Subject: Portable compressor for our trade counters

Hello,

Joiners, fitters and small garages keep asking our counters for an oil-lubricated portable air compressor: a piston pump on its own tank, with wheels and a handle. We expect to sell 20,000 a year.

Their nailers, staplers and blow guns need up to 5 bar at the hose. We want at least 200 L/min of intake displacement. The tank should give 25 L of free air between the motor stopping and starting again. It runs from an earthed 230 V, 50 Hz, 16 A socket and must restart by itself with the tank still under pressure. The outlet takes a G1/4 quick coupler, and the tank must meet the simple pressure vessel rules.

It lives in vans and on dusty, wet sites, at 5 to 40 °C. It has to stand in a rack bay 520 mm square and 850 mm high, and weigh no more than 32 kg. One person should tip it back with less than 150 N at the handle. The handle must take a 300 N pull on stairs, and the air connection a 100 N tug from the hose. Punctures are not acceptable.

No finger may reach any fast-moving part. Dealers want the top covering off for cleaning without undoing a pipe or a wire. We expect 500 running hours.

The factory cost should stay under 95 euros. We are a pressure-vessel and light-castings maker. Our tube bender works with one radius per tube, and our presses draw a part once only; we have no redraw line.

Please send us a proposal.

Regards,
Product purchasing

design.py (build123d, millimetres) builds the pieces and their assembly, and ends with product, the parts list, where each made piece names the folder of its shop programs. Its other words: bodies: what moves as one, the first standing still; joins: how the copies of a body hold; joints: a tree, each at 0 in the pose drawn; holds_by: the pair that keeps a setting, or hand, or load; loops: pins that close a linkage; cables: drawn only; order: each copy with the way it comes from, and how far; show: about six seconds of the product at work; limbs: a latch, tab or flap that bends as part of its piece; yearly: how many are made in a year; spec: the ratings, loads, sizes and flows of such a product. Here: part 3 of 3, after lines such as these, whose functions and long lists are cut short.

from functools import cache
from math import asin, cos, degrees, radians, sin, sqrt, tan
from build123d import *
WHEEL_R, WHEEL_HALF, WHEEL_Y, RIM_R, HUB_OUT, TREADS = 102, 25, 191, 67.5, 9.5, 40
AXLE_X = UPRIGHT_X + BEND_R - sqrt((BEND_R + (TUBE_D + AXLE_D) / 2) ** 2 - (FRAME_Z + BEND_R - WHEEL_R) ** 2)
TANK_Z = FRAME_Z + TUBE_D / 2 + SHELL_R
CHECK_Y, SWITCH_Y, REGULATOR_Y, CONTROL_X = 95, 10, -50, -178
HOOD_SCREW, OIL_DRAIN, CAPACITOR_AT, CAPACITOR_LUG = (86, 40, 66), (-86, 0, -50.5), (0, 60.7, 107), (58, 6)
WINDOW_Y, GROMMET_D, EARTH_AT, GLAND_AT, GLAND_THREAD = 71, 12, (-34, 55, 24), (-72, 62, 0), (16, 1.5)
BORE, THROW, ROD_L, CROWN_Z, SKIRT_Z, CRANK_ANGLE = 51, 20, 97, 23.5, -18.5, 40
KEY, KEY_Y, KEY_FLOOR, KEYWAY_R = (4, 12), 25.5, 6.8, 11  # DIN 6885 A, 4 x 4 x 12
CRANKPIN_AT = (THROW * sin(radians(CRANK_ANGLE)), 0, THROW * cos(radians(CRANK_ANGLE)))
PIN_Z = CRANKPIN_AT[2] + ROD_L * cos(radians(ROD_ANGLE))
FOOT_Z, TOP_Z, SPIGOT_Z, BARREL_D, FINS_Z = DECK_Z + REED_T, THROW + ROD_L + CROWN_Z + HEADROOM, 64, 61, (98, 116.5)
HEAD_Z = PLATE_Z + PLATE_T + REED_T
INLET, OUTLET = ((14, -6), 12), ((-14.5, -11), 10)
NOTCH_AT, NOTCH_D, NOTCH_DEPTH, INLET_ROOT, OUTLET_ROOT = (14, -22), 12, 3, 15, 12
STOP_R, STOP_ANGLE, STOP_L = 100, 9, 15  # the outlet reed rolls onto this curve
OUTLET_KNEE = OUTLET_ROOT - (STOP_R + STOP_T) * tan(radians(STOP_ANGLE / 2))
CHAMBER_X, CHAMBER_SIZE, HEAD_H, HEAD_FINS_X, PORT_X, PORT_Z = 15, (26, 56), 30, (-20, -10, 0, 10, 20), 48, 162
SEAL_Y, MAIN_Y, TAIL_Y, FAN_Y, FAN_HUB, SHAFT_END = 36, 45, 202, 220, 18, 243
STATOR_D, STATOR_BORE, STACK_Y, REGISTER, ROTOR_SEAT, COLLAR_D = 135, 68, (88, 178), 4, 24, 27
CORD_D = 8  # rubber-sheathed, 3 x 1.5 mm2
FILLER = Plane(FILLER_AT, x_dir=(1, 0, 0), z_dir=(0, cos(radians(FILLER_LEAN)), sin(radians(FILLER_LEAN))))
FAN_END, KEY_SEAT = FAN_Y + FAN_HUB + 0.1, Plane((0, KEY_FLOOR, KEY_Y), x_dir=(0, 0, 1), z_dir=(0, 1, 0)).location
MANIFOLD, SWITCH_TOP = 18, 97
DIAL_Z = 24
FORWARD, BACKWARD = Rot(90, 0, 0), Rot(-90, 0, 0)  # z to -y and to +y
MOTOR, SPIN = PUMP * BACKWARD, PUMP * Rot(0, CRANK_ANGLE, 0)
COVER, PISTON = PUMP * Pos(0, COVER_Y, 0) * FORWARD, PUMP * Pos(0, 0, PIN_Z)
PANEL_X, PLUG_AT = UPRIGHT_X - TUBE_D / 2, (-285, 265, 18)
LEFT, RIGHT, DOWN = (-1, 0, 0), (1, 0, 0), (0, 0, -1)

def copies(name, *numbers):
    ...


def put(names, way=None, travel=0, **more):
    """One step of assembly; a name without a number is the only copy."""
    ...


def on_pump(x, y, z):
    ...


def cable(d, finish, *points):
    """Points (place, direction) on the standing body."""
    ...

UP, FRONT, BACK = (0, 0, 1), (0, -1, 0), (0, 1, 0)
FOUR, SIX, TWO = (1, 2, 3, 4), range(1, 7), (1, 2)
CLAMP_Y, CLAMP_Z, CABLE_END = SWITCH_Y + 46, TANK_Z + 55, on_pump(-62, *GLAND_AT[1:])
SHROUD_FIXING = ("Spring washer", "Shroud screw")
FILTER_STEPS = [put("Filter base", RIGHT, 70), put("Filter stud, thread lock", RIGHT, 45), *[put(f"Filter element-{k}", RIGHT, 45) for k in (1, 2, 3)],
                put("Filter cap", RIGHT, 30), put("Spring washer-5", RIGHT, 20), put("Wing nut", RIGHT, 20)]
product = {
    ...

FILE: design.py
    "joints": [
        {"name": "crank", "type": "hinge", "on": "frame", "moves": "crank", "at": on_pump(0, MAIN_Y, 0), "axis": BACK},
        {"name": "big end", "type": "hinge", "on": "crank", "moves": "rod", "at": on_pump(*CRANKPIN_AT), "axis": BACK},
        {"name": "piston", "type": "slide", "on": "frame", "moves": "piston", "at": on_pump(0, 0, PIN_Z), "axis": UP},
        *[{"name": name, "type": "hinge", "on": "frame", "moves": name, "at": [AXLE_X, y, WHEEL_R], "axis": BACK} for name, y in (("near wheel", -WHEEL_Y), ("far wheel", WHEEL_Y))],
        {"name": "switch", "type": "slide", "on": "frame", "moves": "switch knob", "at": [CONTROL_X, SWITCH_Y, TANK_Z + SWITCH_TOP], "axis": UP, "range": [0, 5],
         "holds_by": ["Switch knob-1", "Pressure switch-1"]},
        {"name": "regulator", "type": "hinge", "on": "frame", "moves": "regulator knob", "at": [CONTROL_X, REGULATOR_Y, TANK_Z + 40], "axis": DOWN, "range": [0, 1800],
         "holds_by": ["Regulator knob-1", "Regulator-1"]},
        *[{"name": name, "type": "hinge", "on": "frame", "moves": name, "at": [CONTROL_X - MANIFOLD - DIAL_Z, y, TANK_Z], "axis": RIGHT, "range": [0, 270], "holds_by": "load"}
          for name, y in (("tank needle", SWITCH_Y), ("outlet needle", REGULATOR_Y))],
    ],
    "loops": [{"between": ["rod", "piston"], "at": on_pump(0, 0, PIN_Z), "axis": BACK}],
    "limbs": [  # the air bends each reed along its whole length
        {"name": "inlet valve", "of": "Inlet reed-1", "box": [[0, -30, -1], [30, INLET_ROOT, 1]], "at": on_pump(INLET[0][0], INLET_ROOT, TOP_Z), "axis": RIGHT, "range": [0, 4]},
        {"name": "outlet valve", "of": "Outlet reed-1", "box": [[-30, -30, -1], [0, OUTLET_KNEE, 1]], "at": on_pump(OUTLET[0][0], OUTLET_KNEE, HEAD_Z), "axis": LEFT, "range": [0, STOP_ANGLE]},
    ],
    "cables": [
        cable(CORD_D, "black rubber", ((CONTROL_X - 12, CLAMP_Y, CLAMP_Z), BACK), ((-200, 215, 250), (0, 1, -1)), ((-205, PLUG_AT[1], 90), DOWN), ((PLUG_AT[0] + 30, *PLUG_AT[1:]), LEFT)),
        # both sheaths run into the motor's bell, where the cores are crimped to the winding's tails
        cable(CORD_D, "black rubber", ((CONTROL_X + 12, CLAMP_Y, CLAMP_Z), BACK), ((-174, 78, 325), UP), ((-140, 10, 395), (0.3, -0.8, 1)),
              (on_pump(-100, *GLAND_AT[1:]), RIGHT), (CABLE_END, RIGHT)),
        *[cable(2.5, colour, (CABLE_END, RIGHT), (on_pump(-53, 59, z / 2), (1, 0, -0.5)), (on_pump(-45, STACK_Y[0] - 25, z), BACK)) for colour, z in (("brown plastic", -6), ("blue plastic", -14))],
        cable(2.5, "green plastic", (CABLE_END, RIGHT), (on_pump(-55, 58, 12), UP), (on_pump(EARTH_AT[0] - 14, EARTH_AT[1] + 2.5, EARTH_AT[2]), RIGHT)),
        cable(7, "black rubber", (on_pump(0, CAPACITOR_AT[1] + 95, CAPACITOR_AT[2] - 5), BACK), (on_pump(0, 150, 77), FRONT), (on_pump(0, 86, 79), FRONT),
              (on_pump(0, WINDOW_Y, 70), DOWN), (on_pump(0, WINDOW_Y, 60), DOWN)),
    ],
    "order": [
        put("Tank shell"), put(["Port boss-3", "Riser"], LEFT, 70), put("Drain boss", DOWN, 25),
        put("Tank end-1", FRONT, 20), put("Tank end-2", BACK, 20), put("Port boss-1", FRONT, 25), put("Port boss-2", BACK, 25),
        put(copies("Pump bracket", *TWO), UP, 40), put(copies("Strut", *TWO), DOWN, 60), put("Base frame", DOWN, 120),
        put(copies("Leg", *TWO), DOWN, 20), put("Axle", LEFT, 40), put("Handle", UP, 200),
        # the weldment is now tested at 12 bar and coated; fittings without a washer go in with thread sealant
        put("Plug seal-1", FRONT, 10), put("End plug-1", FRONT, 20), put("Plug seal-2", BACK, 10), put("End plug-2", BACK, 20),
        put("Drain cock", DOWN, 40),
        {"group": "controls", "steps": [
            put(["Pressure switch", "Switch knob"]), put(["Regulator", "Regulator knob"], FRONT, 30), put("Relief valve", DOWN, 20), put("Quick coupler", FRONT, 20),
            put(["Tank gauge", "Tank gauge needle"], LEFT, 30), put(["Outlet gauge", "Outlet gauge needle"], LEFT, 30)]},
        put("Riser nut", LEFT, 25), put("@controls", path=[[-12, 0, 0], [0, 20, 200], [-100, 0, 0]]), put("Check valve", LEFT, 130), put("Unloader pipe", LEFT, 80),
        {"group": "pump", "steps": [
            put("Crankcase"), put(["Main bearing inner", "Main bearing outer"], BACK, 50), put("Cable gland", LEFT, 45), put("Grommet", UP, 70),
            *[put(name, BACK, 50) for name in ("Earth lock washer", "Earth lug", "Earth screw")],
            {"group": "rotor", "steps": [put("Shaft"), put("Rotor", BACK, 170), put(["Tail bearing inner", "Tail bearing outer"], BACK, 45)]},
            # a sleeve through the empty seal seat backs the inner ring while the shaft is pressed in, so that no force crosses the balls
            put("@rotor", BACK, 90), put("Stator", BACK, 190), put("Wave spring", BACK, 35), put("Motor end cover", BACK, 75),
            # the tie bolts are tightened crosswise to 2.5 Nm and no more: they stand outside the stator, and bend the ears
            put(copies("Tie bolt, thread lock", *FOUR), BACK, 170),
            put("Fan", BACK, 30), put("Fan clip", path=[[-12, 0, 0], [0, 20, 0]]), put("Capacitor", BACK, 200), put("Capacitor nut, thread lock", FRONT, 110),

            put("Shaft seal", FRONT, 95), put("Key", path=[list((SPIN * BACKWARD * KEY_SEAT).z_axis.direction * KEY[0]), [0, -85, 0]]),
            put("Crank", FRONT, 85), put("Crank washer", FRONT, 70), put("Crank screw, thread lock", FRONT, 85), put("Cylinder gasket", UP, 50),
            {"group": "piston", "steps": [put("Piston"), put("Oil ring", UP, 20), put("Compression ring-2", UP, 15), put("Compression ring-1", UP, 10),
                                          put("Connecting rod", DOWN, 40), put("Piston pin", FRONT, 50), put("Circlip-1", FRONT, 10), put("Circlip-2", BACK, 10)]},
            put("@piston", path=[[0, -16, 0], [-CRANKPIN_AT[0], 0, 25], [0, 0, 120]]),
            # the pins are pressed in on the bench, with the cylinder standing on the anvil
            {"group": "cylinder", "steps": [put("Cylinder"), put(copies("Reed pin", *TWO), UP, 10)]},
            put("@cylinder", UP, 80), put("Plate gasket", UP, 10), put("Inlet reed", UP, 10),
            {"group": "valve plate", "steps": [put("Valve plate"), put("Outlet reed", UP, 10), put("Reed stop", UP, 10), put(copies("Reed screw, thread lock", *TWO), UP, 15)]},
            # the head bolts are tightened crosswise to 12 Nm and no more: they stand outside the barrel, and bend its foot and the deck
            put("@valve plate", UP, 10), put("Head gasket", UP, 15), put("Cylinder head", UP, 20), put(copies("Head washer", *FOUR), UP, 20), put(copies("Head bolt, thread lock", *FOUR), UP, 140),
            # the cover screws are tightened crosswise to 1.2 Nm, which squeezes the gasket by a fifth
            put("Cover gasket", FRONT, 15), put("Crankcase cover", FRONT, 15), put(copies("Cover screw, thread lock", *SIX), FRONT, 45),
            put("Sight glass seal", FRONT, 15), put("Sight glass", FRONT, 20), put("Drain washer", LEFT, 30), put("Oil drain screw", LEFT, 40),

            {"group": "breather", "steps": [put("Breather plug"), put("Breather O-ring", tuple(-(COVER * FILLER.location).z_axis.direction), 15)]},
            put("@breather", tuple((COVER * FILLER.location).z_axis.direction), 30),
            put("Elbow", LEFT, 40), put("Discharge pipe", path=[[0, 14, 0], [-60, 0, 0]])]},
        put("@pump", path=[[0, 0, 120], [400, 0, 0]]),
        put(copies("Pump bolt", 1, 2), path=[[0, 0, 27], [-30, 0, 0]]), put(copies("Pump bolt", 3, 4), path=[[0, 0, 27], [30, 0, 0]]),
        put(copies("Pump nut", 1, 2), path=[[0, 0, -13], [-40, 0, 0]]), put(copies("Pump nut", 3, 4), path=[[0, 0, -13], [40, 0, 0]]),
        put("Cowl", BACK, 270), *[put(copies(name, *TWO), BACK, 50) for name in SHROUD_FIXING], put("Hood", UP, 190),
        *[put(f"{name}-{k}", way, 30) for k, way in ((3, LEFT), (4, RIGHT)) for name in SHROUD_FIXING], put(copies("Hood screw", *TWO), BACK, 20), *FILTER_STEPS,
        put("Gauge panel", LEFT, 20), put(copies("Panel screw", *FOUR), LEFT, 20), put(copies("Foot", *TWO), DOWN, 25),
        # each tyre is foamed round its rim in the mould, not pushed on
        *[{"group": name, "steps": [put(f"Rim-{k}"), put(f"Tyre-{k}", BACK, 60)]} for k, name in ((1, "near wheel"), (2, "far wheel"))],
        put("@near wheel", FRONT, 60), put("@far wheel", BACK, 60),
        put("Wheel clip-1", path=[[-20, 0, 0], [0, -30, 0]]), put("Wheel clip-2", path=[[-20, 0, 0], [0, 30, 0]]), put("Mains plug", UP, 50),
    ],
    "show": [
        {"move": {"switch": 5}, "seconds": 0.5},
        {"move": {"crank": 1800, "tank needle": 180}, "seconds": 3.5, "steady": True},
        {"move": {"regulator": 1350, "outlet needle": 135}, "seconds": 1.5},
        {"move": {"switch": 0}, "seconds": 0.5},
    ],
    "spec": {
        "volts": 230, "watts": 1500, "rpm": 2850, "grams": 28500, "size": [450, 460, 770],
        "loads": [{"in": "Tank shell-1", "bar": 8}, {"in": "Cylinder-1", "bar": 8}, {"joint": "crank", "newton_metres": 27}],  # the peak of each turn; the mean is 5
        "work": [{"drive": "crank", "by": "motor", "out": "piston", "travel": 2 * THROW}],
        "flows": [{"of": "air", "bar": 0, "in": on_pump(PORT_X + 10, 0, PORT_Z), "out": on_pump(0, 0, TOP_Z - 3), "bore": 6,
                   "open": {"inlet valve": 4}, "shut": {"inlet valve": 0}},
                  {"of": "air", "bar": 8, "in": on_pump(0, 0, TOP_Z - 3), "out": [CONTROL_X, REGULATOR_Y - MANIFOLD - 40, TANK_Z], "bore": 6,
                   "open": {"outlet valve": STOP_ANGLE}, "shut": {"outlet valve": 0}}],
    },
}
